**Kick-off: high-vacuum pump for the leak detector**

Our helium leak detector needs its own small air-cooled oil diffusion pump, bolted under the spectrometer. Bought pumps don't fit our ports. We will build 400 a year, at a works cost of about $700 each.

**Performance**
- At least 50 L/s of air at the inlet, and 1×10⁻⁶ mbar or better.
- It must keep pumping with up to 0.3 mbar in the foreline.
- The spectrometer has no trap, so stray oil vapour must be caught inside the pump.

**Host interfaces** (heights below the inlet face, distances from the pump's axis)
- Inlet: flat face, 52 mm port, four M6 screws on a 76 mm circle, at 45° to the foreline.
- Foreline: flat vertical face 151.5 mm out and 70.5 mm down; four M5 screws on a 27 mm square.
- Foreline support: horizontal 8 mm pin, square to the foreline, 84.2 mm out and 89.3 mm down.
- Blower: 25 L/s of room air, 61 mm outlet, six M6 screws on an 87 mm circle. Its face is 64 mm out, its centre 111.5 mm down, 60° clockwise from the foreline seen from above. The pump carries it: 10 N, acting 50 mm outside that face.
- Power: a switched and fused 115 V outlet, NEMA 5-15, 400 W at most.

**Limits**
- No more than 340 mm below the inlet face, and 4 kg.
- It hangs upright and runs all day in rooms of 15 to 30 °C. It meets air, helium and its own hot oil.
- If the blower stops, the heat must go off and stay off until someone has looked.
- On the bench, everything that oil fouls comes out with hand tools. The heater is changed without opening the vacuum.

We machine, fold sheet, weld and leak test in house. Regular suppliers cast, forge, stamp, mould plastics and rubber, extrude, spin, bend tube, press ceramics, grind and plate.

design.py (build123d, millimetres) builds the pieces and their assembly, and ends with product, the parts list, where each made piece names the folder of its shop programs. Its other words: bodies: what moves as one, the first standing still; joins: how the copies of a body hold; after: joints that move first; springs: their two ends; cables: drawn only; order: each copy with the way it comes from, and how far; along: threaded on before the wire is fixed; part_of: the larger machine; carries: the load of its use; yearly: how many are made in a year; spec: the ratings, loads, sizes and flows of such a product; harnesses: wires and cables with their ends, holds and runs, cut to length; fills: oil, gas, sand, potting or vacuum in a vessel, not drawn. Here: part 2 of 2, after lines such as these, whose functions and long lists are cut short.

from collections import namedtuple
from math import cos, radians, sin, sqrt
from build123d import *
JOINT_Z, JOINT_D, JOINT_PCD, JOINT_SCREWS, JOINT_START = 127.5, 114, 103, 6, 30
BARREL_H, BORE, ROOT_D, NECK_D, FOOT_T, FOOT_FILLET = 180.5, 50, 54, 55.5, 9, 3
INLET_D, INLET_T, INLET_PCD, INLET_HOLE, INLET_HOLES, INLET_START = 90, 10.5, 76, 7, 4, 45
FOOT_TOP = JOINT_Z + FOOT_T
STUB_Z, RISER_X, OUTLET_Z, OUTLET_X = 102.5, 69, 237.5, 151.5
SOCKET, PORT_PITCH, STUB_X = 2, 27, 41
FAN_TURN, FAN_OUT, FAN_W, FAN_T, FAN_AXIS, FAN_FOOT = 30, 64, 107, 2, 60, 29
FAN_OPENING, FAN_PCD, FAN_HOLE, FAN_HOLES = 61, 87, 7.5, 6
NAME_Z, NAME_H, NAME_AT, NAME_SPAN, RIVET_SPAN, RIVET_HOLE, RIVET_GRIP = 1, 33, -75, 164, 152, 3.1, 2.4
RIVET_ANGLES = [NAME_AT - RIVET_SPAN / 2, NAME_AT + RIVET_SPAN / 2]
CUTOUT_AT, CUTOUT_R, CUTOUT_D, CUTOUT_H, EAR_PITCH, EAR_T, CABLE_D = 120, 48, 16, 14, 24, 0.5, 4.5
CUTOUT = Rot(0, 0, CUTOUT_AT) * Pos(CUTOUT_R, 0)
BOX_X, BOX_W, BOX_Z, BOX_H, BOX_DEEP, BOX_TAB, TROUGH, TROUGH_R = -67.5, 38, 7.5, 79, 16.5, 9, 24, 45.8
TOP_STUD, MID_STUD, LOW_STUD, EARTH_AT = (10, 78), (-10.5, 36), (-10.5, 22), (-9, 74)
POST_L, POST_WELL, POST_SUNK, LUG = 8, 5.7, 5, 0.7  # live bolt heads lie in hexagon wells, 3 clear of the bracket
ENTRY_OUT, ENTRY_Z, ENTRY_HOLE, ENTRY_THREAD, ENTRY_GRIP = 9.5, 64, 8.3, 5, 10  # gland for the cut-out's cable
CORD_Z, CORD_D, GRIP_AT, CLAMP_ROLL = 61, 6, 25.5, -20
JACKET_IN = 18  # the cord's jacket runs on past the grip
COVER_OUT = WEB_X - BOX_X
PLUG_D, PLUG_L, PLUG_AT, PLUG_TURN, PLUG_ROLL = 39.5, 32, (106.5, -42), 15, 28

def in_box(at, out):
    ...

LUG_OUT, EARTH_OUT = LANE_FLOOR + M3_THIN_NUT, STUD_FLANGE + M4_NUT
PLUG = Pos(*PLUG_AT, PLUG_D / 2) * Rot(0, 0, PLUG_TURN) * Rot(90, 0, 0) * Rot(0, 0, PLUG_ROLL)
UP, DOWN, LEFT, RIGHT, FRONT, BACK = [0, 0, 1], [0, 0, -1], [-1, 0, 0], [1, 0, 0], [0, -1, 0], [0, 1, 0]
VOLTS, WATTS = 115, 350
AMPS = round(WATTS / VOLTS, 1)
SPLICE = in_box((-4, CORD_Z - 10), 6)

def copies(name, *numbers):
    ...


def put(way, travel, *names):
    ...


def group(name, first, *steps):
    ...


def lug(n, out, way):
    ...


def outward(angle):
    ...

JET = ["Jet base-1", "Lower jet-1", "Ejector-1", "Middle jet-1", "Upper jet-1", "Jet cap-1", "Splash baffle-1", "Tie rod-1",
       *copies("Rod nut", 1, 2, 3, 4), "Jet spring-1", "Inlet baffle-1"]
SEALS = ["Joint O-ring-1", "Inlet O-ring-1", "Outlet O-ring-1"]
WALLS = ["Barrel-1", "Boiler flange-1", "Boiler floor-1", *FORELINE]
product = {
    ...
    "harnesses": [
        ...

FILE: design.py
        # The pump has neither switch nor fuse: the host's outlet switches and fuses it.
        {"name": "Mains cord", "after": "Spacer-1",
         "ends": {"plug": {"on": "Plug-1", "by": "mould", "at": list((PLUG * Pos(0, 0, -PLUG_L)).position), "out": outward(PLUG_TURN + 90)},
                  "jacket": {"by": "strip", "at": in_box((0, CORD_Z), COVER_OUT + GRIP_AT - JACKET_IN), "along": RIGHT},
                  "splice": {"by": "splice", "at": SPLICE, "along": BACK, "mates": "Cutout cable.splice"},
                  "neutral": lug(2, LUG_OUT + LUG, UP),
                  "earth": {"on": "Earth stud-1", "by": "ring M4", "at": in_box(EARTH_AT, EARTH_OUT), "out": [0, -0.28, -0.96], "row": LEFT}},
         "holds": {"grip": {"by": "Cord clamp-1", "at": in_box((0, CORD_Z), COVER_OUT + GRIP_AT), "along": RIGHT}},
         "runs": [["plug", 465, [80, 48, 10], [52, 95, 5], [23, 130, 4], [-45, 165, 10], [-105, 140, 28], [-124, 92, 45], [-124, 48, 55],
                   "grip", JACKET_IN, "jacket"],
                  ["jacket", 43, in_box((-5, CORD_Z), 9), in_box((-13, CORD_Z - 5), 9), "splice"],
                  ["jacket", 37, in_box((4, CORD_Z - 2), 10), in_box((11, CORD_Z - 9), 11), "neutral"],
                  ["jacket", 66, in_box((-1, CORD_Z - 4), 3), in_box((-3, CORD_Z - 14), 2), in_box((-13, CORD_Z - 13), 3), "earth"]],
         "cables": [{"kind": "3xAWG18 PTFE cable, nickel-plated, glass braided, 250 C", "d": CORD_D, "from": "plug", "to": "jacket",
                     "cores": [["L", "1", "1", "black", AMPS], ["N", "2", "2", "white", AMPS], ["PE", "3", "3", "green", 0]]}],
         "wires": [["L", "jacket.1", "splice.1", "AWG18 PTFE black", AMPS],
                   ["N", "jacket.2", "neutral.1", "AWG18 PTFE white", AMPS],
                   ["PE", "jacket.3", "earth.1", "AWG18 PTFE green"]]},
        # The cut-out's cable goes through its gland bare; then one core is spliced to the cord's live, under a PTFE shrink sleeve.
        {"name": "Cutout cable", "after": "Spacer-1",
         "ends": {"cutout": {"on": "Thermal cutout-1", "by": "lead", "out": outward(CUTOUT_AT),
                             "at": list((CUTOUT * Pos(CUTOUT_D / 2, 0, FOOT_TOP + CUTOUT_H / 2)).position)},
                  "sheath": {"by": "strip", "at": in_box((BOX_W / 2 - ENTRY_THREAD, ENTRY_Z), ENTRY_OUT), "along": FRONT},
                  "splice": {"by": "splice", "at": SPLICE, "along": FRONT, "mates": "Mains cord.splice", "fitted_in_place": True},
                  "live": {**lug(1, LUG_OUT + LUG, UP), "fitted_in_place": True}},
         "holds": {"entry": {"by": "Cable gland-1", "at": in_box((BOX_W / 2 + ENTRY_GRIP, ENTRY_Z), ENTRY_OUT), "along": FRONT}},
         "runs": [["cutout", 130, [-44, 72, 120], [-55, 60, 75], "entry", ENTRY_GRIP + ENTRY_THREAD, "sheath"],
                  ["sheath", 28, in_box((7, ENTRY_Z - 3), 6), in_box((5, CORD_Z - 8), 5), "splice"],
                  ["sheath", 33, in_box((5, ENTRY_Z), 6), in_box((1, CORD_Z - 5), 7), "live"]],
         "cables": [{"kind": "2xAWG18 PTFE cable, nickel-plated, 250 C", "d": CABLE_D, "from": "cutout", "to": "sheath",
                     "cores": [["L", "1", "1", "black", AMPS], ["L switched", "2", "2", "red", AMPS]]}],
         "wires": [["L", "splice.1", "sheath.1", "AWG18 PTFE black", AMPS], ["L switched", "sheath.2", "live.1", "AWG18 PTFE red", AMPS]]},
    ],
    "order": [
        group("riser", "Riser-1", put(UP, 10, "Filler ring-3"), put(DOWN, 10, "Filler ring-2"), put(UP, 10, "Foreline baffle-1")),
        group("arm", "Outlet tube-1", put(LEFT, 10, "Filler ring-4"), put(RIGHT, 10, "Filler ring-5"),
              put(LEFT, 10, "Foreline baffle-2"), put(RIGHT, 10, "Outlet flange-1")),
        group("foreline", "Lower block-1", put(LEFT, 10, "Stub-1"), put(LEFT, 25, "Filler ring-1"), put(UP, 10, "@riser"),
              put(UP, 10, "Upper block-1"), put(RIGHT, 10, "@arm")),
        group("floor", "Boiler floor-1", put(DOWN, 10, "Key pin-1"), put(DOWN, 10, "Heater stud-1")),
        group("web", "Terminal bracket-1", put(LEFT, 10, *copies("Cover stud", 1, 2), "Short stud-1", "Earth stud-1")),
        {"put": ["Boiler shell-1"]},
        put(UP, 10, "Boiler flange-1"),  # flange and stub are welded from inside, through the mouth
        put(RIGHT, 20, "@foreline"),
        put(DOWN, 60, "@floor"),  # its lip is welded right through from the open skirt, with argon in the boiler
        put(LEFT, 20, "@web"),
        put(outward(NAME_AT), 50, "Nameplate-1"),
        *[put(outward(a), 10, f"Rivet-{n}") for n, a in enumerate(RIVET_ANGLES, 1)],
        group("chimney", "Lower jet-1", put(RIGHT, 10, "Ejector-1"), put(DOWN, 10, "Jet base-1")),
        group("jet", "Tie rod-1", *[put(DOWN, 20, name) for name in ("Rod nut-2", "Splash baffle-1", "Rod nut-1")],
              *[put(UP, 270, name) for name in ("@chimney", "Middle jet-1", "Upper jet-1", "Jet cap-1", "Rod nut-3", "Rod nut-4")]),
        put(UP, 220, "@jet"),
        put(UP, 25, "Jet spring-1"),
        put(UP, 190, "Joint O-ring-1"),
        group("barrel", "Barrel-1", put(UP, 40, "Inlet baffle-1")),
        {"put": ["@barrel"], "path": [[0, 0, 73], [-3.5, 0, 0], [0, 0, 115]]},  # its foot passes beside the upper block
        put(outward(FAN_TURN - 90), 40, "Blower bracket-1"),
        put(UP, 20, *copies("Lock washer", *range(1, JOINT_SCREWS + 1))),
        put(UP, 20, *copies("Joint screw", 1, 2, 3, 4), *copies("Bracket screw", 1, 2)),
        put(outward(CUTOUT_AT), 25, "Thermal cutout-1"),
        put(UP, 20, *copies("Cutout screw", 1, 2)),
        put(RIGHT, 8, "Lead bush-1"),
        {"put": ["Bush clip-1"], "path": [[-2, 0, 0], [0, 0, -10]]},
        *[put(DOWN, 45, name) for name in ("Heater-1", "Clamp plate-1", *copies("Disc spring", 3, 2, 1), *copies("Heater nut", 1, 2))],
        group("terminals", "Insulator-1", put(RIGHT, 20, *copies("Terminal screw", 1, 2)), put(LEFT, 15, *copies("Post nut", 1, 2))),
        put(LEFT, 30, "@terminals"),
        put(LEFT, 30, "Insulator-2"),
        put(LEFT, 30, *copies("Insulator washer", 1, 2)),
        put(LEFT, 30, "Insulator nut-1", "Thin nut-1", "Earth nut-1"),
        put(LEFT, 30, "Spacer-1"),
        put(LEFT, 30, *copies("Terminal washer", 1, 2), "Earth washer-1"),
        put(LEFT, 30, *copies("Terminal nut", 1, 2), "Earth nut-2"),  # these clamp the lugs
        group("cover", "Terminal cover-1", put(LEFT, 15, "Cord clamp-1"), put(RIGHT, 30, "Locknut-1"),
              put(BACK, 10, "Cable gland-1"), {"put": ["Gland nut-1"], "path": [[0, -4.5, 0], [20, 0, 0]]}),
        put(LEFT, 35, "@cover"),
        put(LEFT, 40, *copies("Cover washer", 1, 2)),
        put(LEFT, 40, *copies("Cap nut", 1, 2)),
        put(UP, 50, "Plug-1", *copies("Plug blade", 1, 2), "Plug earth pin-1"),
        *[put(DOWN, 30, name) for name in (*copies("Insulation", 3, 2, 1), *copies("Cover spacer", 1, 2), "Bottom cover-1")],
        put(DOWN, 30, *copies("Cover screw", 1, 2)),
        put(UP, 10, "Inlet O-ring-1"),
        put(RIGHT, 10, "Outlet O-ring-1"),
    ],
    "fills": [{"in": "Boiler floor-1", "of": "silicone oil", "litres": 0.08}],
    "carries": [{"on": ["Blower bracket-1"], "newtons": 10}],  # the host's blower
    "spec": {
        "volts": VOLTS, "watts": WATTS, "mbar": 5e-7, "hot": {"Heater-1": 360}, "range_c": [15, 250], "grams": 3500,
        "vacuum": WALLS, "wetted": WALLS + JET + SEALS + copies("Foreline baffle", 1, 2), "meets": ["silicone oil", "air", "helium"],
        "mates": [["Barrel-1", f"PCD {INLET_PCD}", [0, 0, JOINT_Z + BARREL_H], UP],
                  ["Outlet flange-1", f"holes {PORT_PITCH}", [OUTLET_X, 0, OUTLET_Z], RIGHT],
                  ["Blower bracket-1", f"PCD {FAN_PCD}"]],
        "flows": [{"of": "air", "in": [0, 21, JOINT_Z + BARREL_H - 1], "out": [OUTLET_X - 1, 0, OUTLET_Z], "bore": 3}],  # the ring round the lowest skirt
    },
}
